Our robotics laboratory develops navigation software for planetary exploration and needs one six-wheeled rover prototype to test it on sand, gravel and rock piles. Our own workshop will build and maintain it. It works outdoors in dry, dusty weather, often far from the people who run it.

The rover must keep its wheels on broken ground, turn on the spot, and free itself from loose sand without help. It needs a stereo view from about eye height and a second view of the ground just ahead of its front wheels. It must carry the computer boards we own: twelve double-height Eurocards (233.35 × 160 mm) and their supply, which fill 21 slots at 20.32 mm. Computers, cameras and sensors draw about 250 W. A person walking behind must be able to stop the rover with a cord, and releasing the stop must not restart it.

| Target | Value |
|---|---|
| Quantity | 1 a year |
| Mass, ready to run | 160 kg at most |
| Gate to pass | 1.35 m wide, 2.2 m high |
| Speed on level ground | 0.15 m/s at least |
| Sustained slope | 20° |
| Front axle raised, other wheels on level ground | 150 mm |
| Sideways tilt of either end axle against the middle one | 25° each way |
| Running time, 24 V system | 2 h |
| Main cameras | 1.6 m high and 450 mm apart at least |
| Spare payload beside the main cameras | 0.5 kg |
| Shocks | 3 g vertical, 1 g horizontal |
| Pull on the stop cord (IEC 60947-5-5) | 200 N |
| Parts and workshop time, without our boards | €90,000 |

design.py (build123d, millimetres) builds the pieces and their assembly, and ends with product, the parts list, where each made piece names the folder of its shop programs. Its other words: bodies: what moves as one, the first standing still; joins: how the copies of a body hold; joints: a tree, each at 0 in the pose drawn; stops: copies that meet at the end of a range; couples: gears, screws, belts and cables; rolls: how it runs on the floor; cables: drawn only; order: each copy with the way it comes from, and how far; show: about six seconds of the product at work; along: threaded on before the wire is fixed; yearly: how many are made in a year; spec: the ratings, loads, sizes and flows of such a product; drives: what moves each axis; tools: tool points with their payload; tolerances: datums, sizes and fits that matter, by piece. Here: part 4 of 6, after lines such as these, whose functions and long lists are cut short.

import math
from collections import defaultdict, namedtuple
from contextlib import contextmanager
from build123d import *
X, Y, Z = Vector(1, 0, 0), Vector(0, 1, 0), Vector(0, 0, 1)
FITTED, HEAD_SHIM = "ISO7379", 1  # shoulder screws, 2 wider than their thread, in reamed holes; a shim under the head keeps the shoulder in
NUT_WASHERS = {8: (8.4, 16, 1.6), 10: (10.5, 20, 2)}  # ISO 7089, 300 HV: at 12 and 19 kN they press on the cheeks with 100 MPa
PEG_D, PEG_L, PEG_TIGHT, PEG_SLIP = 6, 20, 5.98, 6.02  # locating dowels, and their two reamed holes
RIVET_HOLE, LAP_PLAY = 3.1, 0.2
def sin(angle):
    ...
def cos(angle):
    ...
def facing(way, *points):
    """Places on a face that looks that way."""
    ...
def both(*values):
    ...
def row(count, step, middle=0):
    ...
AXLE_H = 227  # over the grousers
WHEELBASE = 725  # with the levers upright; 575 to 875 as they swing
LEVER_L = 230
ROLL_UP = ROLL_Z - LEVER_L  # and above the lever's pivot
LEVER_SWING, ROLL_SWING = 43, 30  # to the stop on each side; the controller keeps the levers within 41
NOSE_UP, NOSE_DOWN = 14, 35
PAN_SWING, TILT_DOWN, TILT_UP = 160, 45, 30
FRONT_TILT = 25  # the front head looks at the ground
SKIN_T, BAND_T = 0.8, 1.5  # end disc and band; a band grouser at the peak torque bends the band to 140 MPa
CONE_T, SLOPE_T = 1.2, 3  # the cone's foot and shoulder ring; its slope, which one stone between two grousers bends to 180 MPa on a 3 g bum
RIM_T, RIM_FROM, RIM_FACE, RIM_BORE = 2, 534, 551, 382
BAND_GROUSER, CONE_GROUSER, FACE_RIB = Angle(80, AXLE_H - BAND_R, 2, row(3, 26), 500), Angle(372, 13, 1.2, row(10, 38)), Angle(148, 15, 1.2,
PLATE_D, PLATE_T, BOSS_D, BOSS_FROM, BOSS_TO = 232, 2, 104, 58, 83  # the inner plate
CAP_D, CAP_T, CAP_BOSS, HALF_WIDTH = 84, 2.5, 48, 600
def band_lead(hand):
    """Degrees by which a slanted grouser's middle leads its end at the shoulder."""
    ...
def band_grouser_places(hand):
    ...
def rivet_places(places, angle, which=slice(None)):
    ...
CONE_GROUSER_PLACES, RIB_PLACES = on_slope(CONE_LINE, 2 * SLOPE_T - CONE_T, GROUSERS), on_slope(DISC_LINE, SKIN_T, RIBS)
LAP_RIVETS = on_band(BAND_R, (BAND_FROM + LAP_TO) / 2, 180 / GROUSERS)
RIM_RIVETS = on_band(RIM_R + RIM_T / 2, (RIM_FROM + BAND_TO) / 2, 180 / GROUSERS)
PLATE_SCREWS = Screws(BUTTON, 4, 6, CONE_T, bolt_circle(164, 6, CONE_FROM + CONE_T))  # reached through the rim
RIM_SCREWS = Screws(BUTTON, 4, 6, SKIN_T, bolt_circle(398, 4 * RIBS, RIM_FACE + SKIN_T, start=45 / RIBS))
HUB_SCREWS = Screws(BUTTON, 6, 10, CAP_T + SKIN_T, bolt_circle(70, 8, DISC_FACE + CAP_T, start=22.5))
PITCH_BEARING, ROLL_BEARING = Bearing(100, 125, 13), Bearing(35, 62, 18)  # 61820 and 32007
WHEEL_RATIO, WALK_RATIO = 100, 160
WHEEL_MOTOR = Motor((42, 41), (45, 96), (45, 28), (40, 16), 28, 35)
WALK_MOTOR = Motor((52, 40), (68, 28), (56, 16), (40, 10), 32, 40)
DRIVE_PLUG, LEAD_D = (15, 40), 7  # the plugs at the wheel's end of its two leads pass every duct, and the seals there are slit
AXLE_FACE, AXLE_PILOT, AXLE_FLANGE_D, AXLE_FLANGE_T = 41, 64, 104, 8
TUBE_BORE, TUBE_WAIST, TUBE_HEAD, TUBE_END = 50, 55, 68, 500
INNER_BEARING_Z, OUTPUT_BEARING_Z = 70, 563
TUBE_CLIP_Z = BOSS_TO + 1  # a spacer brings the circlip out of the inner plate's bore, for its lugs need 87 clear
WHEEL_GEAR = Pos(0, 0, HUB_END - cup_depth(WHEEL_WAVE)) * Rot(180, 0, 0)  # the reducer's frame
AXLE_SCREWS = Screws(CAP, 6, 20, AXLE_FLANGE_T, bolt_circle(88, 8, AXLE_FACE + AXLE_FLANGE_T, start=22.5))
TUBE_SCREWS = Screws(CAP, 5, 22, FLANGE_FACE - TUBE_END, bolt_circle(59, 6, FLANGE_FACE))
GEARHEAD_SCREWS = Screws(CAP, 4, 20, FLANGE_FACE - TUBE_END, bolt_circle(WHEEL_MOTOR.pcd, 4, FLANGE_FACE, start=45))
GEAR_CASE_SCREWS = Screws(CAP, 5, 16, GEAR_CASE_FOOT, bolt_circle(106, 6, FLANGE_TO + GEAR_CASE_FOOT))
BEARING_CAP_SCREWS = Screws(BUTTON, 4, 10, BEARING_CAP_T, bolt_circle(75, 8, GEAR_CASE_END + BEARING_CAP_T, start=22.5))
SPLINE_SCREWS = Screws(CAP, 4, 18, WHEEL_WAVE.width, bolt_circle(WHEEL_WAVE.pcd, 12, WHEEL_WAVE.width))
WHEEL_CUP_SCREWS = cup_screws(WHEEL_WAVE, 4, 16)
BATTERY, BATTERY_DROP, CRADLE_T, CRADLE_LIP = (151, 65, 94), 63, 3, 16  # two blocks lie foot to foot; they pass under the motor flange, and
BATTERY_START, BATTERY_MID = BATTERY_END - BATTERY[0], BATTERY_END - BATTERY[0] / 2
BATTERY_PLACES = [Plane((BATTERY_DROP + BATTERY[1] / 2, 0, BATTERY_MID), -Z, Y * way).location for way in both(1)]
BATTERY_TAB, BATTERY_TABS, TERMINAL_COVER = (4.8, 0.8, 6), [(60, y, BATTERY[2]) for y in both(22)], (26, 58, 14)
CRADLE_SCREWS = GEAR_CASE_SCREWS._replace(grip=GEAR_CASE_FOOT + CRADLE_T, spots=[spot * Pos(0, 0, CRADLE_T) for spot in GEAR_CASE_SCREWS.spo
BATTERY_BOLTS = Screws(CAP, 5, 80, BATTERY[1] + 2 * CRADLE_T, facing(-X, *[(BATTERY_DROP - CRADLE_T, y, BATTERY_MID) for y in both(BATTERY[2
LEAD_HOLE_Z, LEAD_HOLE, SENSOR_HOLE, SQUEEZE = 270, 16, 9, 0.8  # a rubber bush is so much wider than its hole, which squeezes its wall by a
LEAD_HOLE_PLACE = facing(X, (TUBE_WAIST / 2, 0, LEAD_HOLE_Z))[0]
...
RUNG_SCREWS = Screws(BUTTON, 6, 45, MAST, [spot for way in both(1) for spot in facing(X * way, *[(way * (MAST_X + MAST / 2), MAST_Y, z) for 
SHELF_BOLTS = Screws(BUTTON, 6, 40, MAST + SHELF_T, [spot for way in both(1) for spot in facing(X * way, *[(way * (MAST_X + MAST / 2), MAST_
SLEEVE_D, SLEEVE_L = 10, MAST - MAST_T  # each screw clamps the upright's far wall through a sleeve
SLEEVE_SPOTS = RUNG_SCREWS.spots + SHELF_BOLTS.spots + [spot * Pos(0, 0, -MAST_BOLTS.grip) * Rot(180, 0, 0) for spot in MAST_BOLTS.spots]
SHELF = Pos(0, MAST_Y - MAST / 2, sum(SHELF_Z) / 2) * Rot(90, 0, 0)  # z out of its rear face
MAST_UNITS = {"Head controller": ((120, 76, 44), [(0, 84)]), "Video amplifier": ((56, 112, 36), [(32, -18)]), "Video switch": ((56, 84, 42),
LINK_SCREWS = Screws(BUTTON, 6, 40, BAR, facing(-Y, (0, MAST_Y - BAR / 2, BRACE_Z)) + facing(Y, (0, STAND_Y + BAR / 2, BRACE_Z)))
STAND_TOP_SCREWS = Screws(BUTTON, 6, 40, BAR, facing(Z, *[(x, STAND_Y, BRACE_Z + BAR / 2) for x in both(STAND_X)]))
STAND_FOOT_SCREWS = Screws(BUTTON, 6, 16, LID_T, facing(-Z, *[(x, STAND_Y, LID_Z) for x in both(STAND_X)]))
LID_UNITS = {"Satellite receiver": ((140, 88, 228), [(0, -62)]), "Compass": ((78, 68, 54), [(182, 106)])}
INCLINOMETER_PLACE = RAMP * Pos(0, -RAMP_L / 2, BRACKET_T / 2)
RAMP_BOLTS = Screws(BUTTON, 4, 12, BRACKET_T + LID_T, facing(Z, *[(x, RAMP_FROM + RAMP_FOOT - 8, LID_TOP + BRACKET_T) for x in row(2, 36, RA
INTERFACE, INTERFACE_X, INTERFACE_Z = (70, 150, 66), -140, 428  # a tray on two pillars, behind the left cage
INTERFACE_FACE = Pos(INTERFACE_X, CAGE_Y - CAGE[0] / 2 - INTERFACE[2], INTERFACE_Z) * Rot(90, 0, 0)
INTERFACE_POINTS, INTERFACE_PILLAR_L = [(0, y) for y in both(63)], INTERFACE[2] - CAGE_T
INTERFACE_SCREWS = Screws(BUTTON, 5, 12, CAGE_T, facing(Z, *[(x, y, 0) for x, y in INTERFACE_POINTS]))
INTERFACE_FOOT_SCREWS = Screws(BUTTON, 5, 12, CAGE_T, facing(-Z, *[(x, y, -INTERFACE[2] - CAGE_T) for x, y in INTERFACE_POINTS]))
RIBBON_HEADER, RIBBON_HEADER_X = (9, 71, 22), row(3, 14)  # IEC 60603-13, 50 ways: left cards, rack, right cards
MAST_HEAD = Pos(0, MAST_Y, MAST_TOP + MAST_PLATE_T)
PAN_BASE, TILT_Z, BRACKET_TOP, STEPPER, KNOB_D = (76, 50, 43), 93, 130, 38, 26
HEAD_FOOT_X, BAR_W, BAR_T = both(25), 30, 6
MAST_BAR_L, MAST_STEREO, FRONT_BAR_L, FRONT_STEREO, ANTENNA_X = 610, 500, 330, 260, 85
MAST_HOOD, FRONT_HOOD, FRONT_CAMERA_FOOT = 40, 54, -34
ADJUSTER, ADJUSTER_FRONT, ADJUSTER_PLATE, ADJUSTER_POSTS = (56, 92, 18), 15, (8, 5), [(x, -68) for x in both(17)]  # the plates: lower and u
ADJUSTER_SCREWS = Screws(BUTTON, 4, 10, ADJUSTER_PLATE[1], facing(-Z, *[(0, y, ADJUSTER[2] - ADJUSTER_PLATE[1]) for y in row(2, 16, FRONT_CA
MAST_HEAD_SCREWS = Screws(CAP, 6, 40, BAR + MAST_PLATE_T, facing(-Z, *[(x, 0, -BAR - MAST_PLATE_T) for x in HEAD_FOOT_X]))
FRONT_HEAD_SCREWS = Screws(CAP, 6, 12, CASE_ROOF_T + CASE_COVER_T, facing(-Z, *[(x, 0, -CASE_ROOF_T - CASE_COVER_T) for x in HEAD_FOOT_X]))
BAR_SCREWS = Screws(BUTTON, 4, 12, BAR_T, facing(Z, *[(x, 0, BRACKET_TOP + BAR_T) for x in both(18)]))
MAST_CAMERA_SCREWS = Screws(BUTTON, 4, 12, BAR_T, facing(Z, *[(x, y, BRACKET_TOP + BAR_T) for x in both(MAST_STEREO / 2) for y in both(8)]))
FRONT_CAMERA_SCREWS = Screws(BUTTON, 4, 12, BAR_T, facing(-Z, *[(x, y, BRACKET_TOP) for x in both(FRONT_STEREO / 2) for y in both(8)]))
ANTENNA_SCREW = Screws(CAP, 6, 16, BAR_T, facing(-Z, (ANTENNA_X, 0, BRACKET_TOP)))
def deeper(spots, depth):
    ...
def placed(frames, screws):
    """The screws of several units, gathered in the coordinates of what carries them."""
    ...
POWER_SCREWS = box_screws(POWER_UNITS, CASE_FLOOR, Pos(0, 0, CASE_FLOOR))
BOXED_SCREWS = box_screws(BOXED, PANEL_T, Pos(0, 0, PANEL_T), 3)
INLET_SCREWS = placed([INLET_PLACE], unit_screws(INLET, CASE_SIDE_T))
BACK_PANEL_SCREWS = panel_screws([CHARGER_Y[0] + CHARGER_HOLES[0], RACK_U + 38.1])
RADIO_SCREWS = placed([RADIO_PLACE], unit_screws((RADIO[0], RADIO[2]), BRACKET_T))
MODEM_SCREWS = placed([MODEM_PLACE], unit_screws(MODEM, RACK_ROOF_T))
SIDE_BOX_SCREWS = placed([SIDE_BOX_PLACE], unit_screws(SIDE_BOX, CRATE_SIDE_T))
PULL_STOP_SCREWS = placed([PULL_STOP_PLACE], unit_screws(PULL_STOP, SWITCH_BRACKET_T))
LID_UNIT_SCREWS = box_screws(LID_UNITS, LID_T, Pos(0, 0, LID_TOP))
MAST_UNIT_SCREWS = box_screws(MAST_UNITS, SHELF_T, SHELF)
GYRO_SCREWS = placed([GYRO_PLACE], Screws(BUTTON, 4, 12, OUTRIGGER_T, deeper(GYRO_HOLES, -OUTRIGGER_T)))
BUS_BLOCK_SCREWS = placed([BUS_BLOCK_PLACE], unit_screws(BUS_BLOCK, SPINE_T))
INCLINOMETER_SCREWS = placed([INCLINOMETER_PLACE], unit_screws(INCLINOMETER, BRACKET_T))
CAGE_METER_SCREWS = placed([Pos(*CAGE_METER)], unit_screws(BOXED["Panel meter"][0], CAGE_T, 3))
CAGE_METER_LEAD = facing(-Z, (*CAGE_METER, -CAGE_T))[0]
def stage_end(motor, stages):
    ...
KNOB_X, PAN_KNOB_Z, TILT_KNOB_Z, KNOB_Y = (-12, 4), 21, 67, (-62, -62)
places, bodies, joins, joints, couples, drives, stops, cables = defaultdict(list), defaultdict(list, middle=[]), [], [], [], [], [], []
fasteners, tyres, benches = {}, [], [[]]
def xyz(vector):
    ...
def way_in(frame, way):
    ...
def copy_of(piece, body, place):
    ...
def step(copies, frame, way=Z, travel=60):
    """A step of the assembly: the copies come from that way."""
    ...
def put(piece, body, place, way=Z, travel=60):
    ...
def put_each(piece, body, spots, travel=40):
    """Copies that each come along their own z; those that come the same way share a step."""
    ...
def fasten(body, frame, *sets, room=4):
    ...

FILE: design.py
def fit_bolts(body, frame, bolts):
    """Fitted bolts, with a shim under each head and a hard washer under each nut."""
    spots = [frame * spot for spot in bolts.spots]
    backs = [spot * Rot(180, 0, 0) for spot in deeper(spots, bolts.grip)]
    fasteners[f"Washer M{bolts.d}"], fasteners[f"Lock nut M{bolts.d}"] = f"ISO7089 M{bolts.d}", f"ISO10511 M{bolts.d}"
    put_each(f"Head shim {bolts.d + 2}", body, spots, 20)
    put_each(f"Fitted bolt M{bolts.d}", body, deeper(spots, -HEAD_SHIM), bolts.length + 20)
    put_each(f"Washer M{bolts.d}", body, backs, 20)
    put_each(f"Lock nut M{bolts.d}", body, deeper(backs, -NUT_WASHERS[bolts.d][2]), 20)


def peg(piece, body, spots, holder):
    """Dowels, pressed in along their z."""
    dowels = put_each(piece, body, spots, 50)
    press(*[(dowel, holder) for dowel in dowels])
    return dowels


def bolt_to_support(body, frame, bolts):
    """The nuts are slid in from the sides, between the support plate and the drum."""
    fasten(body, frame, bolts._replace(nuts=False))
    for way in both(1):
        nuts = [copy_of(f"Lock nut M{bolts.d}", body, frame * spot * Rot(180, 0, 0)) for spot in deeper(bolts.spots, bolts.grip) if way * spot.position.X > 0]
        benches[-1].append({"put": nuts, "path": [xyz(way_in(frame, move)) for move in (Z * (bolts.grip - bolts.length - 1), X * way * HALF_WIDTH)]})


def clinch(body, frame, screws, t, sheet):
    """Self-clinching nuts behind a sheet, for those screws."""
    fasteners[f"Clinch nut M{screws.d}"] = f"CLINCH M{screws.d}"
    press(*[(nut, sheet) for nut in put_each(f"Clinch nut M{screws.d}", body, [frame * spot * Rot(180, 0, 0) for spot in deeper(screws.spots, screws.grip + t)], 30)])


def rivet(body, frame, spots, grip, under):
    """Solid rivets; each tail is upset over the sheet that lies under."""
    fasteners[f"Rivet 3x{grip:g}"] = f"RIVET 3x{grip:g}"
    joins.extend([copy, under, "stake"] for copy in put_each(f"Rivet 3x{grip:g}", body, [frame * spot for spot in spots], 10))


@contextmanager
def aside(name, frame, way=Z, travel=150):
    """What is put inside this is built on the bench, and then goes in as a whole."""
    benches.append([])
    yield
    steps = benches.pop()
    benches[-1].append({"group": name, "steps": steps})
    step(["@" + name], frame, way, travel)


def hinge(name, on, moves, frame, axis=Z, **more):
    joints.append({"name": name, "type": "hinge", "on": on, "moves": moves, "at": xyz(frame.position), "axis": xyz(way_in(frame, axis)), **more})


def put_bearing(piece, inner, outer, place, way=Z, travel=60):
    return step([copy_of(f"{piece} inner ring", inner, place), copy_of(f"{piece} outer ring", outer, place)], place, way, travel)


def press(*pairs):
    joins.extend([*pair, "press"] for pair in pairs)


def tie_on(piece, body, place, *round_what):
    tie = copy_of(piece, body, place)
    benches[-1].append({"put": [tie], "in_place": "tied"})
    joins.extend([tie, other, "tie"] for other in round_what)


def put_gearmotor(size, fixed, rotor, face, screws, frame):
    """A motor with gearhead, brake and encoder, screwed to its plate."""
    parts = ["gearhead", "gearhead shaft", "motor", "brake", "encoder"] + ["plug"] * (size == "Wheel")
    case, shaft, *_ = step([copy_of(f"{size} {part}", rotor if part == "gearhead shaft" else fixed, face) for part in parts], face, Z, 60)
    fasten(fixed, frame, screws)
    return case, shaft


def put_wave_generator(size, rotor, gear):
    generator = put(f"{size} wave generator", rotor, gear, -Z, 120)
    put(f"{size} end screw", rotor, gear * Rot(180, 0, 0), Z, 120)
    return generator


def put_potentiometer(cover, fixed, turning, frame):
    press((put("Sensor bush", fixed, frame * SENSOR_LEAD, Z, 20), cover))
    with aside(f"{fixed} potentiometer for the {turning}", frame, Z, 50):
        step([copy_of("Potentiometer", fixed, frame), copy_of("Potentiometer shaft", turning, frame)], frame, Z, 50)
        driver = put("Sensor driver", turning, frame, Z, 20)
        put("Set screw", turning, frame * SET_SCREW_SPOT, Z, 10)
    fasten(fixed, frame, POT_SCREWS)
    return driver


def build_wheel_shell(wheel, frame, lead, hand):
    """lead: the sense in which it rolls ahead; the blades lead their feet. Both laps are riveted wet with polysulphide sealant."""
    face = Rot(0, 0, 0 if lead > 0 else 180)
    foot, cone, ring = (put(piece, wheel, frame, Z, 40) for piece in ("Cone foot", "Wheel cone", "Shoulder ring"))
    joins.extend([cone, other, "weld"] for other in (foot, ring))  # TIG under argon, on a mandrel
    band = put({0: "Straight band", 1: "Right hand band", -1: "Left hand band"}[hand], wheel, frame, Z, 30)
    rivet(wheel, frame, LAP_RIVETS, BAND_T + CONE_T + LAP_PLAY, ring)
    with aside(f"{wheel} rim", frame, Z, 30):
        rim = put("Rim ring", wheel, frame)
        clinch(wheel, frame, RIM_SCREWS, RIM_T, rim)
    rivet(wheel, frame, RIM_RIVETS, RIM_T + BAND_T + LAP_PLAY, band)
    joins.extend([band, other, "glue"] for other in (ring, rim))
    blades = put_each("Band grouser", wheel, [frame * place * face for place in band_grouser_places(hand)])
    put_each("Cone grouser", wheel, [frame * place * face for place in CONE_GROUSER_PLACES])
    rivet(wheel, frame, rivet_places(CONE_GROUSER_PLACES, CONE_GROUSER), CONE_GROUSER.t + SLOPE_T, cone)
    rivet(wheel, frame, rivet_places(band_grouser_places(hand), BAND_GROUSER, slice(1, 2) if hand else slice(None)), BAND_GROUSER.t + BAND_T, band)
    if hand:  # the band curves away under a slanted grouser's ends
        rivet(wheel, frame, rivet_places(band_grouser_places(hand), BAND_GROUSER, slice(0, 3, 2)), BAND_GROUSER.t + BAND_T + 0.3, band)
    tyres.append([wheel, band, *blades])


def build_wheel(name, axle, frame, lead, chevron, ribs, screws=AXLE_SCREWS):
    """One wheel on its fixed tube. ribs: how far the end disc is turned against the grousers."""
    wheel, rotor, gear = f"{name} wheel", f"{name} wheel rotor", frame * WHEEL_GEAR
    shell = frame * Rot(0, 0, -band_lead(lead * chevron))  # a blade stands on the floor
    hub = shell * Rot(0, 0, ribs)
    tube = put("Axle tube", axle, frame, Z, 30)
    fasten(axle, frame, screws)
    with aside(f"{name} inner plate", frame, Z, 460):  # a sleeve pushes on the bearing's inner ring
        inner = put("Inner plate", wheel, shell)
        clinch(wheel, shell, PLATE_SCREWS, PLATE_T, inner)
        race, ring = put_bearing("Wheel bearing", axle, wheel, shell * Pos(0, 0, INNER_BEARING_Z), -Z, 40)
        press((ring, inner), (put("Wheel seal", wheel, shell * Pos(0, 0, BOSS_FROM), -Z, 30), inner), (race, tube))
    put("Bearing spacer", axle, frame, Z, 440)
    put("Tube circlip", axle, frame * Pos(0, 0, TUBE_CLIP_Z), Z, 440)
    press((put("Tube bush", axle, frame * LEAD_HOLE_PLACE, Z, 20), tube))
    with aside(f"{name} motor", frame, Z, 260):
        put("Motor flange", axle, frame)
        case, shaft = put_gearmotor("Wheel", axle, rotor, frame * Pos(0, 0, TUBE_END) * Rot(180, 0, 0), GEARHEAD_SCREWS, frame)
    fasten(axle, frame, TUBE_SCREWS)
    generator = put_wave_generator("Wheel", rotor, gear)
    with aside(f"{name} reducer", frame, Z, 80):
        put("Gear case", axle, frame)
        race, _ = put_bearing("Output bearing", wheel, axle, frame * Pos(0, 0, OUTPUT_BEARING_Z), Z, 30)
        put("Bearing cap", axle, frame, Z, 20)
        fasten(axle, frame, BEARING_CAP_SCREWS)
        press((race, put("Drive hub", wheel, hub)))  # a sleeve backs the inner ring
        put("Hub nut", wheel, hub * Pos(0, 0, OUTPUT_BEARING_Z) * Rot(180, 0, 0), Z, 60)  # with threadlocker, by a tube spanner
        put("Wheel friction shim", wheel, hub * WHEEL_GEAR)
        cup = put("Wheel flexspline", wheel, hub * WHEEL_GEAR)
        put("Small clamp ring", wheel, hub * WHEEL_GEAR)
        fasten(wheel, hub * WHEEL_GEAR, WHEEL_CUP_SCREWS)
        put("Wheel circular spline", axle, gear, Z, 30)
        fasten(axle, gear, SPLINE_SCREWS)
    fasten(axle, frame, GEAR_CASE_SCREWS._replace(spots=[spot for spot in GEAR_CASE_SCREWS.spots if spot.position.X < 0]), room=90)
    with aside(f"{name} shell", frame, Z, 540):
        build_wheel_shell(wheel, shell, lead, lead * chevron)
    fasten(wheel, shell, PLATE_SCREWS, room=520)
    with aside(f"{name} battery", frame, Z, 240):
        put("Battery cradle", axle, frame)
        for place in BATTERY_PLACES:
            battery = put("Battery", axle, frame * place, Z, 120)
            press((put("Terminal cover", axle, frame * place, Z, 20), battery))
        put("Battery clamp", axle, frame, -X, 60)
        fasten(axle, frame, BATTERY_BOLTS)
    fasten(axle, frame, CRADLE_SCREWS, room=90)
    with aside(f"{name} end disc", frame, Z, 60):
        disc = put("End disc", wheel, hub)
        put_each("Face rib", wheel, [hub * place * Rot(0, 0, 0 if lead > 0 else 180) for place in RIB_PLACES])
        rivet(wheel, hub, rivet_places(RIB_PLACES, FACE_RIB), FACE_RIB.t + SKIN_T, disc)
    put("Hub cap", wheel, hub, Z, 30)
    fasten(wheel, hub, HUB_SCREWS, RIM_SCREWS)  # on a film of liquid gasket
    put("Hub plug", wheel, hub * Pos(0, 0, HALF_WIDTH - 2), Z, 20)
    hinge(wheel, axle, wheel, frame * Pos(0, 0, OUTPUT_BEARING_Z), Z * lead)
    hinge(rotor, axle, rotor, gear, -Z * lead)
    couples.append({"follows": rotor, "drive": wheel, "ratio": -WHEEL_RATIO, "between": [generator, cup], "unit": True})
    # 90 W at 3600 rpm through 5 x 100: 0.21 N m at 4 A gives 66 N m at 63 % efficiency, the reducer bears 67, and 7.2 rpm is 0.17 m/s.
    # The rear wheels carry most on a climb: they need 63 N m at 25 degrees, for good, and 68 to 87 at 30 degrees, for minutes
    drives.append({"joint": wheel, "by": [case, shaft], "rated": 65, "peak": 100, "speed": 43, "brake": True})

def build_beam(body, frame, way):
    """The welded beam with its roll pin, laid from that side against the first cheek."""
    roll = frame * Pos(0, WHEELBASE, LEVER_L) * ROLL
    with aside(f"{body} beam", frame, way, 120):
        joins.append([put("Beam", body, frame * BEAM), put("Beam flange", body, roll), "weld"])  # TIG fillet all round
        put("Beam root", body, frame * BEAM, -Y, 130)
        pin = put("Roll pin", body, roll, Z, 20)
        fasten(body, roll, PIN_SCREWS)
        dowels = peg("Stop dowel", body, [roll * spot for spot in deeper(DOWEL_SPOTS, PIN_FLANGE_T)], pin)
    return pin, dowels[0]


def put_fork(name, frame, way):
    """A fork plate with its dowels, screwed to that side of the roll block; gives it and its two stops."""
    module = f"{name} module"
    inward = lambda x, points: [frame * spot for spot in facing(X * -way, *[(way * x, *at) for at in points])]
    with aside(f"{name} {'near' if way < 0 else 'far'} fork", frame, X * way, 50):
        fork = put("Fork plate", module, frame * Pos((-BLOCK_W - FORK_T) * (way < 0), 0, 0))
        peg("Locating dowel", module, inward((BLOCK_W + PEG_L) / 2, FORK_PEGS), fork)
        dowels = peg("Lever stop", module, inward(FORK_FACE, LEVER_STOPS), fork)
    fasten(module, frame * Pos(0, 0, ROLL_UP) * Rot(0, 180 * (way < 0), 0) * Pos(0, 0, -ROLL_UP), FORK_SCREWS)
    return fork, dowels


def build_end_module(name, half, pin, dowel, frame):
    """Roll block, walking drive and lever."""
    module, axle, rotor = f"{name} module", f"{name} axle", f"{name} lever rotor"
    roll, drum = frame * ROLL, frame * DRUM
    with aside(f"{name} roll block", roll, Z, 190):
        housing = put("Roll block", module, roll)
        _, near_cup = put_bearing("Roll bearing", half, module, roll * Pos(0, 0, ROLL_BEARING_Z[0] + ROLL_BEARING.width) * Rot(180, 0, 0), Z, 70)
        _, far_cup = put_bearing("Roll bearing", half, module, roll * Pos(0, 0, ROLL_BEARING_Z[1]), Z, 70)  # back to back; both cups are pressed on the bench
        press((near_cup, housing), (far_cup, housing), (put("Roll seal", module, roll * Pos(0, 0, BLOCK_FROM - PIN_FACE), -Z, 20), housing))  # the seal keeps the near cone in
    put("Bearing nut", half, roll * Pos(0, 0, ROLL_BEARING_Z[1] + ROLL_BEARING.width), Z, 50)
    with aside(f"{name} roll sensor", roll, Z, 50):
        press((put_potentiometer(put("Roll cover", module, roll), module, half, roll * ROLL_POT), pin))
    fasten(module, roll, ROLL_COVER_SCREWS)
    near, lever_stops = put_fork(name, frame, -1)
    race, ring = put_bearing("Hub bearing", axle, module, drum * Pos(0, 0, BLOCK_W / 2), Z, 30)
    shaft = put("Lever shaft", axle, drum, Z, 140)
    press((ring, near), (race, shaft))
    put("Shim ring", axle, drum * Pos(0, 0, AXLE_FACE), -Z, 120)
    put("Lever key", axle, drum * KEY_SEAT.location, Z, 70)
    with aside(f"{name} lever weldment", frame, X, 120):  # TIG fillets all round, on two mandrels that keep the bores parallel; faces, threads and the keyed bore are cut after welding
        foot = put("Lever foot", axle, frame * Pos(0, 0, -LEVER_L) * SIDES["right"])
        arm, lever = put("Lever arm", axle, frame), put("Lever head", axle, frame)
        joins.extend([arm, hub, "weld"] for hub in (foot, lever))
    press((put("Duct seal", axle, frame * DUCT_SEAL, Z, 30), foot))
    put("Shim ring", axle, drum * Pos(0, 0, -BLOCK_W / 2), -Z, 40)  # picked to suit the block's width
    far, _ = put_fork(name, frame, 1)
    race, ring = put_bearing("Hub bearing", axle, module, drum * Pos(0, 0, -PIVOT_BEARING_END), -Z, 30)
    press((ring, far), (race, shaft))
    put("Shaft circlip", axle, drum * Pos(0, 0, -PIVOT_BEARING_END - 2), -Z, 20)
    with aside(f"{name} lever sensor", drum, -Z, 50):
        press((put_potentiometer(put("Drum cover", module, drum), module, axle, drum * LEVER_POT), shaft))
    fasten(module, drum, DRUM_COVER_SCREWS)
    put("Drum housing", module, drum, Z, 40)
    put("Lever friction shim", axle, drum * WALK_GEAR)
    cup = put("Lever flexspline", axle, drum * WALK_GEAR)
    put("Large clamp ring", axle, drum * WALK_GEAR)
    fasten(axle, drum * WALK_GEAR, WALK_CUP_SCREWS)
    put("Lever circular spline", module, drum * WALK_GEAR, Z, 30)
    with aside(f"{name} lever motor", drum, Z, 50):
        put("Motor plate", module, drum)
        case, output = put_gearmotor("Lever", module, rotor, drum * Pos(0, 0, MOTOR_PLATE_FACE), WALK_MOTOR_SCREWS, drum)
        generator = put_wave_generator("Lever", rotor, drum * WALK_GEAR)
    fasten(module, drum, DRUM_SCREWS)
    grommet = put("Lead grommet", module, drum * CAN_NOTCH_PLACE * Pos(CAN_BORE / 2 - 1, 0, 0), Z, 20)
    press((grommet, put("Motor can", module, drum, Z, 120)))
    fasten(module, drum, CAN_SCREWS)
    put("Lead clamp", module, frame * LEAD_CLAMP_PLACE, Z, 30)
    fasten(module, frame * LEAD_CLAMP_PLACE, LEAD_CLAMP_SCREWS)
    put("Support plate", module, frame)
    fasten(module, frame, SUPPORT_SCREWS)
    hinge(f"{name} roll", half, module, roll, range=[-ROLL_SWING, ROLL_SWING], holds_by="load")  # the ground sets it
    stops.extend({"joint": f"{name} roll", "at": at, "between": [housing, dowel]} for at in both(ROLL_SWING))
    hinge(f"{name} lever", module, axle, frame, X, range=[-LEVER_SWING, LEVER_SWING])
    stops.extend({"joint": f"{name} lever", "at": at, "between": [lever, stop]} for at, stop in zip((LEVER_SWING, -LEVER_SWING), lever_stops))
    hinge(rotor, module, rotor, frame * Pos(-SPLINE_SEAT, 0, 0), X)
    couples.append({"follows": rotor, "drive": f"{name} lever", "ratio": -WALK_RATIO, "between": [generator, cup], "unit": True})
    # 60 W at 3600 rpm through 26 x 160: 0.16 N m at 3.1 A gives 320 N m at 48 % efficiency, the reducer bears 294, and it makes 5.2 degrees a second.
    # Its card's limit of 4.8 A is 490 N m, of the reducer's 647; against a stop, the dowels then press on the forks with 200 MPa
    drives.append({"joint": f"{name} lever", "by": [case, output], "rated": 290, "peak": 500, "speed": 5, "brake": True})


def put_junction_box(body, module):
    """Wired on the bench, and set on the fork with liquid gasket."""
    frame, wall = module * JUNCTIONS[-1], JUNCTION[2] - JUNCTION_ROOM[2]
    with aside(f"{body} junction box", frame, Z, 60):
        box = put("Junction box", body, frame)
        put_bushed("Round connector", f"Panel nut M{SOCKET_THREAD}", body, [frame * spot for spot in JUNCTION_SOCKETS], wall)
        put_bushed("Fuse holder", f"Panel nut M{FUSE_THREAD}", body, [frame * spot for spot in JUNCTION_FUSES], wall)
        for piece, spots in (("Trunk seal", TRUNK_SPOTS), ("Sensor bush", JUNCTION_BUSHES)):
            press(*[(seal, box) for seal in put_each(piece, body, [frame * spot for spot in spots], 20)])
    fasten(body, frame, JUNCTION_SCREWS)


def build_head(name, body, frame, tilt):
    """A pan-tilt unit; gives the frame of its bracket."""
    pan, top = f"{name} pan", f"{name} tilt"
    tilted = frame * Pos(0, 0, TILT_Z) * Rot(-tilt, 0, 0) * Pos(0, 0, -TILT_Z)
    knobs = facing(-Y, *zip(KNOB_X, KNOB_Y, (PAN_KNOB_Z, TILT_KNOB_Z)))
    base, middle, bracket, *_ = step([copy_of("Pan base", body, frame), copy_of("Tilt body", pan, frame), copy_of("Tilt bracket", top, tilted),
                                      copy_of("Motor knob", body, frame * knobs[0]), copy_of("Motor knob", pan, frame * knobs[1])], frame, Z, 40)
    hinge(pan, body, pan, frame * Pos(0, 0, PAN_BASE[2]), range=[-PAN_SWING, PAN_SWING])
    hinge(top, pan, top, frame * Pos(0, 0, TILT_Z), X, range=[tilt - TILT_DOWN, tilt + TILT_UP])
    drives.extend({"joint": joint, "by": by, "rated": 2, "peak": 3, "speed": 60} for joint, by in ((pan, [base, middle]), (top, [middle, bracket])))
    return tilted


def put_units(units, body, frame, sets, screw_frame):
    for (piece, (_, points)), screws in zip(units.items(), sets):
        put_each(piece, body, [frame * Pos(*at) for at in points])
        fasten(body, screw_frame, screws)


def put_bushed(piece, nut, body, spots, wall):
    put_each(piece, body, spots, 40)
    put_each(nut, body, [spot * Rot(180, 0, 0) for spot in deeper(spots, wall)], 30)


def put_earth_stud(body, case, part):
    put("Earth lug", body, case * earth_lug_place(part), Z, 20)
    fasten(body, case, EARTH_STUDS[part])


def earth_lug_place(part):
    stud = EARTH_STUDS[part]
    return stud.spots[0] * Pos(0, 0, EARTH_LUG_T - stud.grip) * Rot(180, 0, 0)


def build_front_case(body, module):
    case = module * CASE
    panel, back = case * PANEL, case * REAR * PANEL
    put_each("Case spacer", body, [module * Pos(x, y, SUPPORT_TOP) for x, y in SUPPORT_POINTS])
    with aside("case", case, Z, 40):
        put("Case base", body, case)
        put("Lower cover", body, case)
        put_units(POWER_UNITS, body, case * Pos(0, 0, CASE_FLOOR), POWER_SCREWS, case)
        put("Right case side", body, case, Z, 80)
        left = put("Left case side", body, case, Z, 80)
        put("Case frame", body, case, Y)
        put("Case frame", body, case * REAR, Y)
        fasten(body, case, CASE_SIDE_SCREWS, CASE_BASE_SCREWS)
        press((put("Inlet bush", body, case * INLET_PLACE * Pos(0, 0, -CASE_SIDE_T) * Rot(180, 0, 0), Z, 20), left))
        put("Mains inlet", body, case * INLET_PLACE)
        fasten(body, case, INLET_SCREWS)
        put_earth_stud(body, case, "base")
        put_earth_stud(body, case, "side")
    bolt_to_support(body, case, CASE_BOLTS)
    put_junction_box(body, module)
    for y in CHARGER_Y:
        put("Charger", body, panel * Pos(0, y, 0), Z, 320)
    with aside("switch panel", panel, Z, 60):
        front = put("Switch panel", body, panel)
        press(*[(bush, front) for bush in put_each("Panel bush", body, [panel * spot for spot in facing(-Z, *[(x, y, 0) for x, y in PANEL_LEADS])], 20)])
        put_units(BOXED, body, panel * Pos(0, 0, PANEL_T), BOXED_SCREWS, panel)
        for piece, (d, points) in BUSHED.items():
            put_bushed(piece, f"Panel nut M{d}", body, [panel * Pos(x, y, PANEL_T) for x, y in points], PANEL_T)
    for screws in (CHARGER_SCREWS, SWITCH_PANEL_SCREWS):
        put_each("Cup washer", body, [panel * spot for spot in screws.spots], 20)
        fasten(body, panel, screws._replace(length=12, spots=deeper(screws.spots, -CUP_WASHER[2])))
    with aside("back panel", back, Z, 30):
        put("Back panel", body, back)
        put_bushed("Cable gland", "Gland nut", body, [back * Pos(x, y, PANEL_T) for x, y in CASE_GLANDS], PANEL_T)
        put_earth_stud(body, case, "back")
    fasten(body, back, BACK_PANEL_SCREWS, room=60)
    with aside("case roof", case, Z, 60):
        put("Upper cover", body, case)
        roof = put("Case roof", body, case)
        put_earth_stud(body, case, "roof")
        joins.append([put("Tie mount", body, case * Pos(*TIE_MOUNT_AT, CASE_TOP + CASE_ROOF_T), Z, 20), roof, "glue"])
        tilted = build_head("front", body, case * FRONT_HEAD, FRONT_TILT)
        fasten(body, case * FRONT_HEAD, FRONT_HEAD_SCREWS)
    fasten(body, case, CASE_ROOF_SCREWS)
    with aside("front cameras", tilted, Z, 40):
        put("Front camera bar", "front tilt", tilted)
        for side, x in zip(("left", "right"), both(FRONT_STEREO / 2)):
            foot = tilted * Pos(x, 0, BRACKET_TOP + BAR_T)
            with aside(f"front {side} camera", foot, Z, 40):
                put("Camera adjuster", "front tilt", foot)
                put("Front camera", "front tilt", foot * Pos(0, FRONT_CAMERA_FOOT, ADJUSTER[2]), Z, 80)
                fasten("front tilt", foot, ADJUSTER_SCREWS)
        fasten("front tilt", tilted, FRONT_CAMERA_SCREWS)
    fasten("front tilt", tilted, BAR_SCREWS)
    return tilted


def build_rack(body, module):
    rack = module * RACK
    over = rack * Pos(0, 0, CRATE_MID) * Rot(0, 180, 0) * Pos(0, 0, -CRATE_MID)
    put_each("Rack spacer", body, [module * Pos(x, y, SUPPORT_TOP) for x, y in SUPPORT_POINTS])
    base = put("Rack base", body, rack)
    put("Rack mat", body, rack * Pos(0, 0, RACK_PLATE_T))
    put_each("Mat sleeve", body, [rack * spot for spot in deeper(RACK_BOLTS.spots, CRATE_SHEET_T + MAT_T)])
    with aside("crate", rack, Z, 40):
        put("Left crate side", body, rack)
        rails = [(put("Card rail", body, frame, way), put(rail, body, frame, way)) for rail, frame, way in (("Backplane rail", rack, -X), ("Vented rail", over, X))]
        put("Right crate side", body, rack, -X)
        fasten(body, rack, RAIL_SCREWS)
        put("Crate sheet", body, rack, -Z)
        fasten(body, rack, SHEET_SCREWS._replace(spots=SHEET_SCREWS.spots[:4]))
        put("Backplane", body, rack, -Y, 260)
        fasten(body, rack, BACKPLANE_SCREWS)
        put_each("Rack handle", body, [rack * Plane((x, CRATE_TO, CRATE_MID), Z, Y).location for x in both(HANDLE_X)])
        put("Video transmitter", body, rack * SIDE_BOX_PLACE)
        fasten(body, rack, HANDLE_SCREWS, SIDE_BOX_SCREWS)
        with aside("pull switch", rack, -X, 60):
            put("Switch bracket", body, rack)
            step([copy_of(piece, body, rack * PULL_STOP_PLACE) for piece in ("Pull switch", "Pull knob")], rack * PULL_STOP_PLACE)
            fasten(body, rack, PULL_STOP_SCREWS)
        fasten(body, rack, SWITCH_BRACKET_BOLTS)
    bolt_to_support(body, rack, RACK_BOLTS)
    put_junction_box(body, module)
    with aside("fan wall", rack, -Y, 60):
        put("Seam bar", body, rack)
        put("Fan wall", body, rack, -Y)
        put("Inlet wall", body, rack, -Y)
        put("Blank wall", body, rack, -Y)
        fasten(body, rack, SEAM_SCREWS)
        put_bushed("Cable gland", "Gland nut", body, [rack * spot for spot in facing(-Y, *[(x, CRATE_FROM, z) for x, z in RACK_INLETS])], FAN_WALL_T)
        put_each("Fan", body, [rack * Plane((x, CRATE_FROM + FAN_WALL_T, FAN_Z), X, Y).location for x in FAN_X])
        fasten(body, rack, FAN_SCREWS)
    fasten(body, rack, FAN_WALL_SCREWS)
    put("Crate sheet", body, over, -Z)
    fasten(body, rack, SHEET_SCREWS._replace(spots=SHEET_SCREWS.spots[4:]))
    for pair, frame, way in zip(rails, (rack, over), (1, -1)):
        guides = [copy_of("Card guide", body, frame * Pos(way * x, 0, 0)) for x in GUIDE_X]
        benches[-1].append({"put": guides, "path": [xyz(way_in(frame, move)) for move in (Z * (GUIDE_PEG_L + 1), Y * 200)]})
        press(*[(guide, rail) for guide in guides for rail in pair])
    for (piece, _), x in zip(CARDS, CARD_X):
        put(piece, body, rack * Plane((x, CARD_FACE, CRATE_MID), -X, Y).location, Z, 200)
    fasten(body, rack, CARD_SCREWS)
    put("Rack mat", body, rack * Pos(0, 0, CRATE_TOP))
    with aside("rack roof", rack, Z, 40):
        roof = put("Rack roof", body, rack)
        with aside("radio", rack, Z, 40):
            put("Radio bracket", body, rack)
            step([copy_of("Radio modem", body, rack * RADIO_PLACE), copy_of("Whip aerial", body, rack * RADIO_PLACE * facing(Y, (WHIP_X, RADIO[2] / 2 + 10, RADIO[1] / 2))[0])], rack, Y)
            fasten(body, rack, RADIO_SCREWS)
        step([copy_of("Network bridge", body, rack * MODEM_PLACE), *[copy_of("Stub aerial", body, rack * MODEM_PLACE * Pos(x, y, MODEM[2])) for x, y in ((42, -30), (42, 30))]], rack)
        fasten(body, rack, BRACKET_BOLTS, MODEM_SCREWS)
    for y in STRAP_Y:
        tie_on("Rack strap", body, rack * Pos(0, y, 0), roof, base)
    put_each("Loose plug", body, [rack * Pos(*at) for at in LOOSE_PLUGS], 20)


def put_board(piece, plugs, spots, front, frame):
    """A board on four standoffs behind a plate that lies on the frame, with its plugs through that plate."""
    board = frame * BOARD_PLACE
    press(*[(standoff, front) for standoff in put_each("Board standoff", "middle", [frame * spot for spot in facing(-Z, *[(x, y, SERVO_PLATE[2]) for x, y in SERVO_POINTS])], 20)])
    with aside(f"board of {front}", board, Z, 80):
        pcb = put(piece, "middle", board)
        joins.extend([plug, pcb, "solder"] for plug in put_each(plugs, "middle", [frame * Pos(x, y, SERVO_PLATE[2] - STANDOFF_L) for x, y in spots]))
    fasten("middle", board, BOARD_SCREWS)


def build_interface_box(frame):
    with aside("interface box", frame, Z, 40):
        put_board("Interface card", "Ribbon header", [(x, 0) for x in RIBBON_HEADER_X], put("Interface housing", "middle", frame), frame * Pos(0, 0, -CAGE_T))
        put_each("Interface pillar", "middle", [frame * Pos(x, y, -INTERFACE[2]) * Rot(180, 0, 0) for x, y in INTERFACE_POINTS], 80)
        fasten("middle", frame, INTERFACE_SCREWS)
    fasten("middle", frame, INTERFACE_FOOT_SCREWS)

def build_plug_plate(frame):
    with aside("plug plate", frame, Z, 40):
        put("Plug plate", "middle", frame)
        put_bushed("Round connector", f"Panel nut M{SOCKET_THREAD}", "middle", [frame * Pos(x, 0, 0) for x, _ in SOCKET_POINTS], PLUG_PLATE_T)
    fasten("middle", frame, PLUG_PLATE_BOLTS)


def build_card_cage(side, frame):
    put_each("Cage pillar", "middle", [frame * Pos(x, y, -CAGE_T) for x, y in PILLAR_POINTS])
    fasten("middle", frame, PILLAR_SCREWS)
    with aside(f"{side} cage", frame, Z, 120):
        cage = put(f"{side.capitalize()} card cage", "middle", frame)
        clinch("middle", frame, placed(SERVO_PLACES, SERVO_PLATE_SCREWS), CAGE_T, cage)
        if side == "right":
            put_bushed("Round connector", f"Panel nut M{SOCKET_THREAD}", "middle", [frame * Pos(x, y, 0) for x, y in SOCKET_POINTS], CAGE_T)
        else:
            press((put("Cage bush", "middle", frame * CAGE_METER_LEAD, Z, 20), cage))
            put("Panel meter", "middle", frame * Pos(*CAGE_METER))
            fasten("middle", frame, CAGE_METER_SCREWS)
            for piece, at in CAGE_CONTROLS.items():
                put_bushed(piece, f"Panel nut M{BUSHED[piece][0]}", "middle", [frame * Pos(*at)], CAGE_T)
            build_interface_box(MIDDLE * INTERFACE_FACE)
    fasten("middle", frame, CAGE_SCREWS)
    for k, (slot, piece) in enumerate(zip(SERVO_PLACES, SERVO_CARDS), 1):
        card = frame * slot
        with aside(f"{side} servo card {k}", card, Z, 60):
            put_board(piece, "Terminal", TERMINAL_POINTS, put("Servo plate", "middle", card), card)
        fasten("middle", card, SERVO_PLATE_SCREWS)


def build_middle_box(frame):
    turned = lambda y: frame * Pos(0, y, 0) * REAR * Pos(0, -y, 0)
    put("Column collar", "middle", frame)
    put("Column", "middle", frame)
    peg("Locating dowel", "middle", [frame * Pos(0, y, COLUMN_TOP - PEG_L / 2) for y in COLUMN_PEG_Y], put("Column cap", "middle", frame))
    with aside("spine", frame, Z, 40):
        spine = put("Spine", "middle", frame)
        press((put("Spine bush", "middle", frame * Pos(*PLUG_DUCT_AT), Z, 20), spine))
        put("Bus block", "middle", frame * BUS_BLOCK_PLACE, Z, 240)
        fasten("middle", frame, BUS_BLOCK_SCREWS)
    put_each("Tie rod", "middle", [frame * spot for spot in deeper(TIE_RODS.spots, -TIE_ROD_PROUD)], TIE_ROD_L + 10)
    put_each(f"Lock nut M{TIE_RODS.d}", "middle", [frame * spot for spot in TIE_RODS.spots], 260)
    for piece, y in zip(("Front post", "Rear post"), POST_Y):
        step([copy_of(piece, "middle", frame), copy_of(piece, "middle", turned(y))], frame, Z, 240)
    fasten("middle", frame, POST_SCREWS)
    build_plug_plate(frame * PLUG_PLATE_PLACE)
    with aside("mast", frame, -Y, 60):
        put("Mast upright", "middle", frame)
        step([copy_of("Top rung", "middle", frame), copy_of("Lower rung", "middle", frame), copy_of("Mast shelf", "middle", frame)], frame, -X)
        upright = put("Mast upright", "middle", turned(MAST_Y), X)
        put_each("Mast sleeve", "middle", [frame * spot for spot in deeper(SLEEVE_SPOTS, SLEEVE_L)], SLEEVE_L + 4)
        fasten("middle", frame, RUNG_SCREWS, SHELF_BOLTS)
        put_units(MAST_UNITS, "middle", frame * SHELF, MAST_UNIT_SCREWS, frame)
    fasten("middle", frame, MAST_BOLTS)
    for side, cage in CAGES.items():
        build_card_cage(side, frame * cage)
    with aside("outrigger", frame, Y, 30):
        put("Outrigger", "middle", frame)
        put("Gyro", "middle", frame * GYRO_PLACE)
        fasten("middle", frame, GYRO_SCREWS)
    fasten("middle", frame, OUTRIGGER_SCREWS)
    with aside("lid", frame, Y, 320):
        put("Lid", "middle", frame)
        put_units(LID_UNITS, "middle", frame * Pos(0, 0, LID_TOP), LID_UNIT_SCREWS, frame)
        with aside("inclinometer", frame, Z, 40):
            put("Inclinometer ramp", "middle", frame)
            put("Inclinometer", "middle", frame * INCLINOMETER_PLACE)
            fasten("middle", frame, INCLINOMETER_SCREWS)
        fasten("middle", frame, RAMP_BOLTS)
        put_each("Stand leg", "middle", [frame, frame * Pos(-2 * STAND_X, 0, 0)])
        fasten("middle", frame, STAND_FOOT_SCREWS)
    fasten("middle", frame, LID_SCREWS)
    put("Stand beam", "middle", frame)
    put("Mast brace", "middle", frame, Z, 40)
    fasten("middle", frame, STAND_TOP_SCREWS, LINK_SCREWS)
    put("Mast plate", "middle", frame)
    tilted = build_head("mast", "middle", frame * MAST_HEAD, 0)
    fasten("middle", frame * MAST_HEAD, MAST_HEAD_SCREWS)
    with aside("mast cameras", tilted, Z, 80):
        put("Mast camera bar", "mast tilt", tilted)
        put_each("Mast camera", "mast tilt", [tilted * Pos(x, 0, BRACKET_TOP) * Rot(0, 180, 0) for x in both(MAST_STEREO / 2)])
        foot = tilted * Pos(ANTENNA_X, 0, BRACKET_TOP + BAR_T)
        step([copy_of("Antenna stem", "mast tilt", foot), copy_of("Satellite antenna", "mast tilt", foot)], tilted)
        fasten("mast tilt", tilted, MAST_CAMERA_SCREWS, ANTENNA_SCREW)
    fasten("mast tilt", tilted, BAR_SCREWS)
    for z in TIE_Z:
        tie_on("Cable tie", "middle", frame * Pos(-MAST_X, MAST_Y, z), upright)
    return tilted


def build_pitch_hinge(frame):
    """The middle axle's housing with both half-frames; gives the roll pin and a stop dowel of each."""
    housing = put("Axle housing", "middle", frame)
    peg("Locating dowel", "middle", [frame * Pos(0, y, HOUSING_TOP + COLLAR_FLOOR - PEG_L) for y in COLUMN_PEG_Y], housing)
    joins.append([put("Arc track", "middle", frame * Pos(-HOUSING_W / 2, 0, 0), -X), housing, "glue"])
    for side, way in (("right", X), ("left", -X)):
        with aside(f"{side} cheek", frame, way, 40):
            cheek = put(f"{side.capitalize()} pitch cheek", "front frame", frame)
            race, ring = put_bearing("Pitch bearing", "middle", "front frame", frame * SIDES[side] * Pos(0, 0, HOUSING_W / 2 + CHEEK_RELIEF), -Z, 30)
            press((ring, cheek), (race, put("Pitch journal", "middle", frame * SIDES[side], -Z, 40)))
        if side == "right":
            bush = put("Stop bush", "front frame", frame * PITCH_STOP_BOLT.spots[0] * Pos(0, 0, -CHEEK_FACE - STOP_L / 2), -Z, 80)
            front = build_beam("front frame", frame, -X)
    for bolts in (PITCH_STOP_BOLT, BEAM_BOLTS):
        fit_bolts("front frame", frame, bolts)
    put("Track wiper", "front frame", frame * WIPER[0], Z, 30)
    put("Left fixed cheek", "middle", frame * REAR, X)
    rear = build_beam("middle", frame * REAR, -X)
    put("Right fixed cheek", "middle", frame * REAR, -X)
    for bolts in (LUG_BOLTS, BEAM_BOLTS):  # the paint is masked where the cheeks are clamped
        fit_bolts("middle", frame * REAR, bolts)
    hinge("pitch", "middle", "front frame", frame, X, range=[-NOSE_DOWN, NOSE_UP], holds_by="load")  # the ground sets it
    stops.extend({"joint": "pitch", "at": at, "between": [bush, housing]} for at in (-NOSE_DOWN, NOSE_UP))
    return front, rear


MIDDLE = Pos(0, 0, AXLE_H)
FRONT_MODULE, REAR_MODULE = (MIDDLE * turned * Pos(0, WHEELBASE, LEVER_L) for turned in (Location(), REAR))
FRONT_AXLE, REAR_AXLE = (module * Pos(0, 0, -LEVER_L) for module in (FRONT_MODULE, REAR_MODULE))

front_pins, rear_pins = build_pitch_hinge(MIDDLE)
build_wheel("middle right", "middle", MIDDLE * SIDES["right"], -1, 0, 22.5, JOURNAL_SCREWS)
build_wheel("middle left", "middle", MIDDLE * SIDES["left"], 1, 0, 22.5, JOURNAL_SCREWS)
MAST_TILTED = build_middle_box(MIDDLE)
build_end_module("front", "front frame", *front_pins, FRONT_MODULE)
build_end_module("rear", "middle", *rear_pins, REAR_MODULE)
build_wheel("front right", "front axle", FRONT_AXLE * SIDES["right"], -1, -1, 22.5)
build_wheel("front left", "front axle", FRONT_AXLE * SIDES["left"], 1, -1, 22.5)
build_wheel("rear right", "rear axle", REAR_AXLE * SIDES["left"], -1, 1, 0)
build_wheel("rear left", "rear axle", REAR_AXLE * SIDES["right"], 1, 1, 0)
FRONT_TILTED = build_front_case("front module", FRONT_MODULE)
build_rack("rear module", REAR_MODULE)


# ================================================================ harness
# Supply rails; each wire has a fuse at every end from which a battery can feed it
#   battery bus   25.6 V 48 Ah: two blocks in each wheel; its lead, 2 x 1.5 mm2, has 15 A at the pack and 15 A in the junction box or bus block (two pins a pole)
#                 6 mm2 from each junction box, with 40 A in the fuse block or bus block; 10 mm2 from the bus block (four packs, 60 A at most) to the fuse block and the 63 A breaker
#   drive bus     24 V 30 A (52 A peak), 10 mm2: breaker, contactor, bus block; there 10 A for each servo card (1 mm2, on its own two pins of the cage's middle socket) and 5 A for the head controller
#   brake rail    24 V 3 A, 1 mm2: breaker, 5 A fuse, the safety relay's second contact, the contactor's auxiliary contact, bus block, middle sockets;
#                 it alone feeds the brakes and the gate drivers, and no motor can feed it
#   control       24 V, 0.5 mm2: breaker, a 2 A fuse for the safety relay and the contactor's coil, and another for the panel's meters and lamps
#   service bus   24 V 9 A, 2.5 mm2: breaker, 16 A fuse, bus block, the backplane's terminal, rack supply; its 5 V 30 A reach the backplane's planes by four 15 A contacts a pole
#   sensor bus    12 V from two converters, 7.5 A fuses before and after them, 1 mm2: bus block, supply filter, cameras, receiver, attitude sensors, radios
#   charging      230 V from the fused inlet to two chargers; 28 V 8 A, 1.5 mm2, through the selector switch and a 10 A fuse in the fuse block to the battery bus;
#                 earth from the inlet to studs on the left side, base, back panel and roof
#   four fifths of 1230 Wh last 2.5 hours at 255 W for the electronics and 143 W for motors and brakes; each block cuts itself off when it is flat
# Loads and inputs
#   6 wheel motors, 4 A (6.3 A peak): an H-bridge on a servo card each, which limits itself at 7 A; 1 mm2 in the drive lead and trunk
#   2 lever motors, 3.1 A: likewise, on the lever's own card, which limits itself at 4.8 A; any motor that stays stalled opens its thermal cut-out
#   8 brakes, 0.3 A: released from the brake rail by the switch on the same card; same lead
#   8 encoders, 5 V: same lead to the card, then by interface box and ribbon to the rack's counter boards
#   5 potentiometers, 5 V: by junction box and trunk, or straight, to the interface box and the rack's input boards
#   4 steppers of the heads, 1.5 A: head controller, by the head leads; the grey ribbon brings its commands
#   4 cameras: video switch and amplifier, then coaxial leads to the frame grabbers and the transmitter
#   receiver, gyro, compass, inclinometer: a plug each on the supply filter, which passes their serial lines into one cable to the rack
#   3 fans, 24 V 0.13 A: from the backplane
#   the left cage's meter: its selector picks a rail at the bus block, and the switch beside it turns the meter on; 0.5 mm2, with 2 A there
#   stop button, pull switch and the rack's watchdog: in series in the safety relay's two channels, by the control lead. The relay drops the contactor and the brake rail, and stays
#     dropped when the stop is released. Its signal contact tells an input board, and the computer, which stays on, clears its commands
#   start button: in series with the contactor's mirror contact, on the relay's monitored start; pressed and let go, it brings the power back, and only a new command moves the rover

CORE_6, CORE_10 = 5.5, 7  # diameters
BLACK, WHITE, GREY, RED, ORANGE, BLUE, CREAM, BROWN = (f"{colour} plastic" for colour in ("#17181b", "#e4e3dc", "#8d9097", "#b8261f", "#d4561e", "#26344a", "#c9c2a6", "#8a6250"))


def leg(body, frame, *points):
    return [(body, (frame * Pos(*point)).position) for point in points]


def headings(stations):
    points = [point for _, point in stations]
    chords = [(b - a).normalized() for a, b in zip(points, points[1:])]
    return [(a + b).normalized() for a, b in zip(chords[:1] + chords, chords + chords[-1:])]


def cable(d, finish, stations):
    cables.append({"d": d, "finish": finish, "through": [[body, xyz(point), xyz(way)] for (body, point), way in zip(stations, headings(stations))]})


def flat_cable(count, d, finishes, across, stations):
    """Cores side by side; across: the way they lie at its start and at its end."""
    sides = [across[0] + (across[1] - across[0]) * k / (len(stations) - 1) for k in range(len(stations))]
    sides = [(side - way * way.dot(side)).normalized() for side, way in zip(sides, headings(stations))]
    for k, offset in enumerate(row(count, d)):
        cable(d, finishes[k % len(finishes)], [(body, point + side * offset) for (body, point), side in zip(stations, sides)])


def amidships(*points):
    return leg("middle", MIDDLE, *points)


def in_case(*points):
    return leg("front module", FRONT_MODULE * CASE, *points)


def on_rack(*points):
    return leg("rear module", REAR_MODULE * RACK, *points)


def drive_leads(axle, frame):
    """Out of a wheel through its fixed tube: the drive's lead, with a coil that lets the motor come out as far as its plug, and the battery's."""
    plug = TUBE_END - stage_end(WHEEL_MOTOR, 4) - DRIVE_PLUG[1]
    coil = [(-19 * cos(90 * k), 19 * sin(90 * k), 236 - 12 * k) for k in range(13)]
    x, y, z = BATTERY_DROP + BATTERY[1] / 2, BATTERY[2] + TERMINAL_COVER[2] / 2, BATTERY_MID - BATTERY_TABS[0][0] - TERMINAL_COVER[0] / 2
    cable(3, RED, leg(axle, frame, *[(x + 12, way * y + dy, z - dz) for way, dy, dz in ((-1, 0, 0), (-1, 4, 14), (-1, 30, 26), (1, -30, 26), (1, -4, 14), (1, 0, 0))]))  # links the two blocks
    pack = [(x - 12, y, z), (x - 14, y - 4, z - 22), (76, 60, 316), (62, 14, LEAD_HOLE_Z + 14), (40, 0, LEAD_HOLE_Z + 1), (24, 0, LEAD_HOLE_Z), (8, 0, LEAD_HOLE_Z - 10), (2, 0, 236), (2, 0, 90)]
    return leg(axle, frame, (0, 0, plug), (-4, -2, plug - 18), *coil, (-8, 2, 66)), leg(axle, frame, *pack)


def lever_leads(module, drum):
    """Out of a motor can: the motor's two cores from its front shoulder, and the brake's and encoder's leads, taped along its side in the gap of 3.5."""
    gap, shoulder, low = (WALK_MOTOR.motor[0] + CAN_BORE) / 4, stage_end(WALK_MOTOR, 1), CAN_NOTCH[1] / 2
    back, brake, encoder = stage_end(WALK_MOTOR, 2), stage_end(WALK_MOTOR, 3) - 5, stage_end(WALK_MOTOR, 4) - 5
    beside, core = [(gap, back + 2), (gap, back - 4), (gap, shoulder + 4), (gap, shoulder - 2)], [(30, shoulder), (30, shoulder - 8)]
    starts = (core, [(WALK_MOTOR.brake[0] / 2, brake), (33.5, brake - 3), *beside], [(WALK_MOTOR.encoder[0] / 2, encoder), (30, encoder - 2), (gap, brake), *beside], core)
    out = [(28.5, low + 13), (29.5, low + 3), (CAN_BORE / 2 - 3, low), (CAN_BORE / 2, low), (CAN_FLANGE / 2, low), (DRUM_D / 2 + 4, low)]
    return [leg(module, drum * CAN_NOTCH_PLACE, *[(r, y, z) for r, z in start + out]) for start, y in zip(starts, THIN_LEADS)]


def wire_end_module(name, half, turned):
    module, axle = f"{name} module", f"{name} axle"
    frame, beam = MIDDLE * turned * Pos(0, WHEELBASE, LEVER_L), MIDDLE * turned * BEAM
    block_x, plug_x, plug_z, plugs = -FORK_FACE - JUNCTION_MID, -FORK_FACE - JUNCTION[2] - SOCKET_L, ROLL_UP + JUNCTION_PLUG_UP, row(3, JUNCTION_PITCH, JUNCTION_Y)
    into_box = lambda k: leg(module, frame * JUNCTIONS[-1] * JUNCTION_BUSHES[k], (0, 0, 12), (0, 0, 2), (0, 0, -8))
    for way, side, y in ((1, "right", plugs[0]), (-1, "left", plugs[1])):
        for lead, z in zip(drive_leads(axle, frame * Pos(0, 0, -LEVER_L) * SIDES[side]), DUCT_LEADS[::-1]):
            x, under = way * LEAD_D * (1 + math.copysign(0.5, z)), LEAD_CLAMP_PLACE.position.Z - LEAD_D / 2
            out = leg(axle, frame * Pos(way * DUCT_LEADS[1], 0, z - LEVER_L), (way * 32, 2, 0), (way, -26, 0), (0, -36, 0), (0, -52, 0), (0, -64, 0))
            bight = leg(axle, frame, (x, -130, -238), (x, -180, -215)) + leg(module, frame, (x, -212, -140), (x, -160, -84), (x, -128, -46))  # slack for both stops, between the wheels
            clamp = leg(module, frame, *[(x, LEAD_CLAMP_PLACE.position.Y + dy, under) for dy in (12, -12)])
            rise = [(x - 22, -204 - x, under), (-62, -212 - x, under), (-110, y - 6 + z, -8), (plug_x - 28, y + z, 8), (plug_x - 36, y + z, 30), (plug_x - 14, y + z, plug_z), (plug_x, y + z, plug_z)]
            cable(LEAD_D, BLACK, lead + out + bight + clamp + leg(module, frame, *rise))
    for lead, (dy, dz) in zip(lever_leads(module, frame * DRUM), [(dy, dz) for dz in both(THIN_LEAD / 2) for dy in both(THIN_LEAD / 2)]):
        cable(THIN_LEAD, BLACK, lead + leg(module, frame * Pos(0, dy, dz), (-168, -104, 2), (plug_x - 32, plugs[2] + 4, plug_z - 6), (plug_x - 12, plugs[2], plug_z), (plug_x, plugs[2], plug_z)))
    cable(3, GREY, leg(module, frame, (73, -POT_D / 2, 0), (75, -17, 0), (80, -21, 0), (84, -21, 0), (90, -21, 0), (94, -22, 0), (100, -36, -6), (84, -110, -38), (0, -185, -42), (-52, -204, -30)) + into_box(0))
    cable(3, GREY, leg(module, frame, (0, -94, ROLL_UP + POT_D / 2), (0, -92, 47), (0, -87, 51), (0, -83, 51), (0, -77, 51), (0, -73, 52), (0, -61, 64), (-1, -60, 85), (-34, -80, 96), (-62, -112, 92)) + into_box(1))
    inside = lambda *points: leg(module, frame * JUNCTIONS[-1], *points)
    pins = lambda k, dy: [(row(3, JUNCTION_PITCH)[k], JUNCTION_PLUG_UP + dy, z) for z in (6, JUNCTION[2] - 16)]
    lower, upper = ([(JUNCTION[0] / 2 - 18, y + off, JUNCTION_MID) for _, off in TRUNK_LEADS] for y in TRUNK_HOLES)
    for trunk, way, socket in ((upper[0], [(48, 12, 5)], pins(2, 3)), (lower[0], [(36, -7, 11), (18, -5, 9), (-18, -4, 5)], pins(0, -3)), (lower[0], [(42, -8, 4), (12, 0, 3)], pins(1, -3))):
        cable(5, BLUE, inside(trunk, *way, *socket))  # the trunks' cores to the three sockets; the lever's are in the lower trunk, which goes to the cage of its card
    end = JUNCTION_Y - JUNCTION[0] / 2
    leave = lambda z: leg(module, frame, *[(block_x, end + y, ROLL_UP + z) for y in (18, 0, -12)], (block_x, end - 42, ROLL_UP + z - 4))
    socket_y = SOCKET_POINTS[2][0] + CAGE_Y * (1 if name == "front" else -1)
    for way, z, along in ((-1, TRUNK_HOLES[1], [(-44, 205, 0)]), (1, TRUNK_HOLES[0], [(-40, 232, -32), (0, 205, -54), (44, 175, -26)])):
        sag = [(way * 104, 236, 140), (way * 190, 176, 150), (way * 278, 112, 226)] if name == "front" else [(way * 160, 175, 222), (way * 262, 115, 258)]  # slack for the nose-down stop
        if (way < 0) == (name == "front"):  # the left sockets hang under their cage
            tail = [*sag[:-1], (way * 226, socket_y + 56, 212), (way * 200, socket_y + 4, PLUG_PLATE_Z - 6), (way * (PLUG_PLATE_FACE + SOCKET_L + 3), socket_y, PLUG_PLATE_Z - 3)]
        else:
            tail = [*sag, (way * 306, socket_y + 6, 325), (way * 288, socket_y, 370), (way * 255, socket_y, 371)]
        cable(9, BLUE, leave(z + TRUNK_LEADS[0][1]) + leg(half, beam, *along, (way * 74, 134, 40)) + leg("middle", MIDDLE * turned, *tail))
    return [leave(z + TRUNK_LEADS[1][1]) for z in TRUNK_HOLES]


def interface_plug(k, y):
    """The way into one of the interface card's three headers, so far above its middle."""
    top = RIBBON_HEADER[2] - STANDOFF_L
    return leg("middle", MIDDLE * INTERFACE_FACE, (RIBBON_HEADER_X[k], y, top + 14), (RIBBON_HEADER_X[k], y, top))
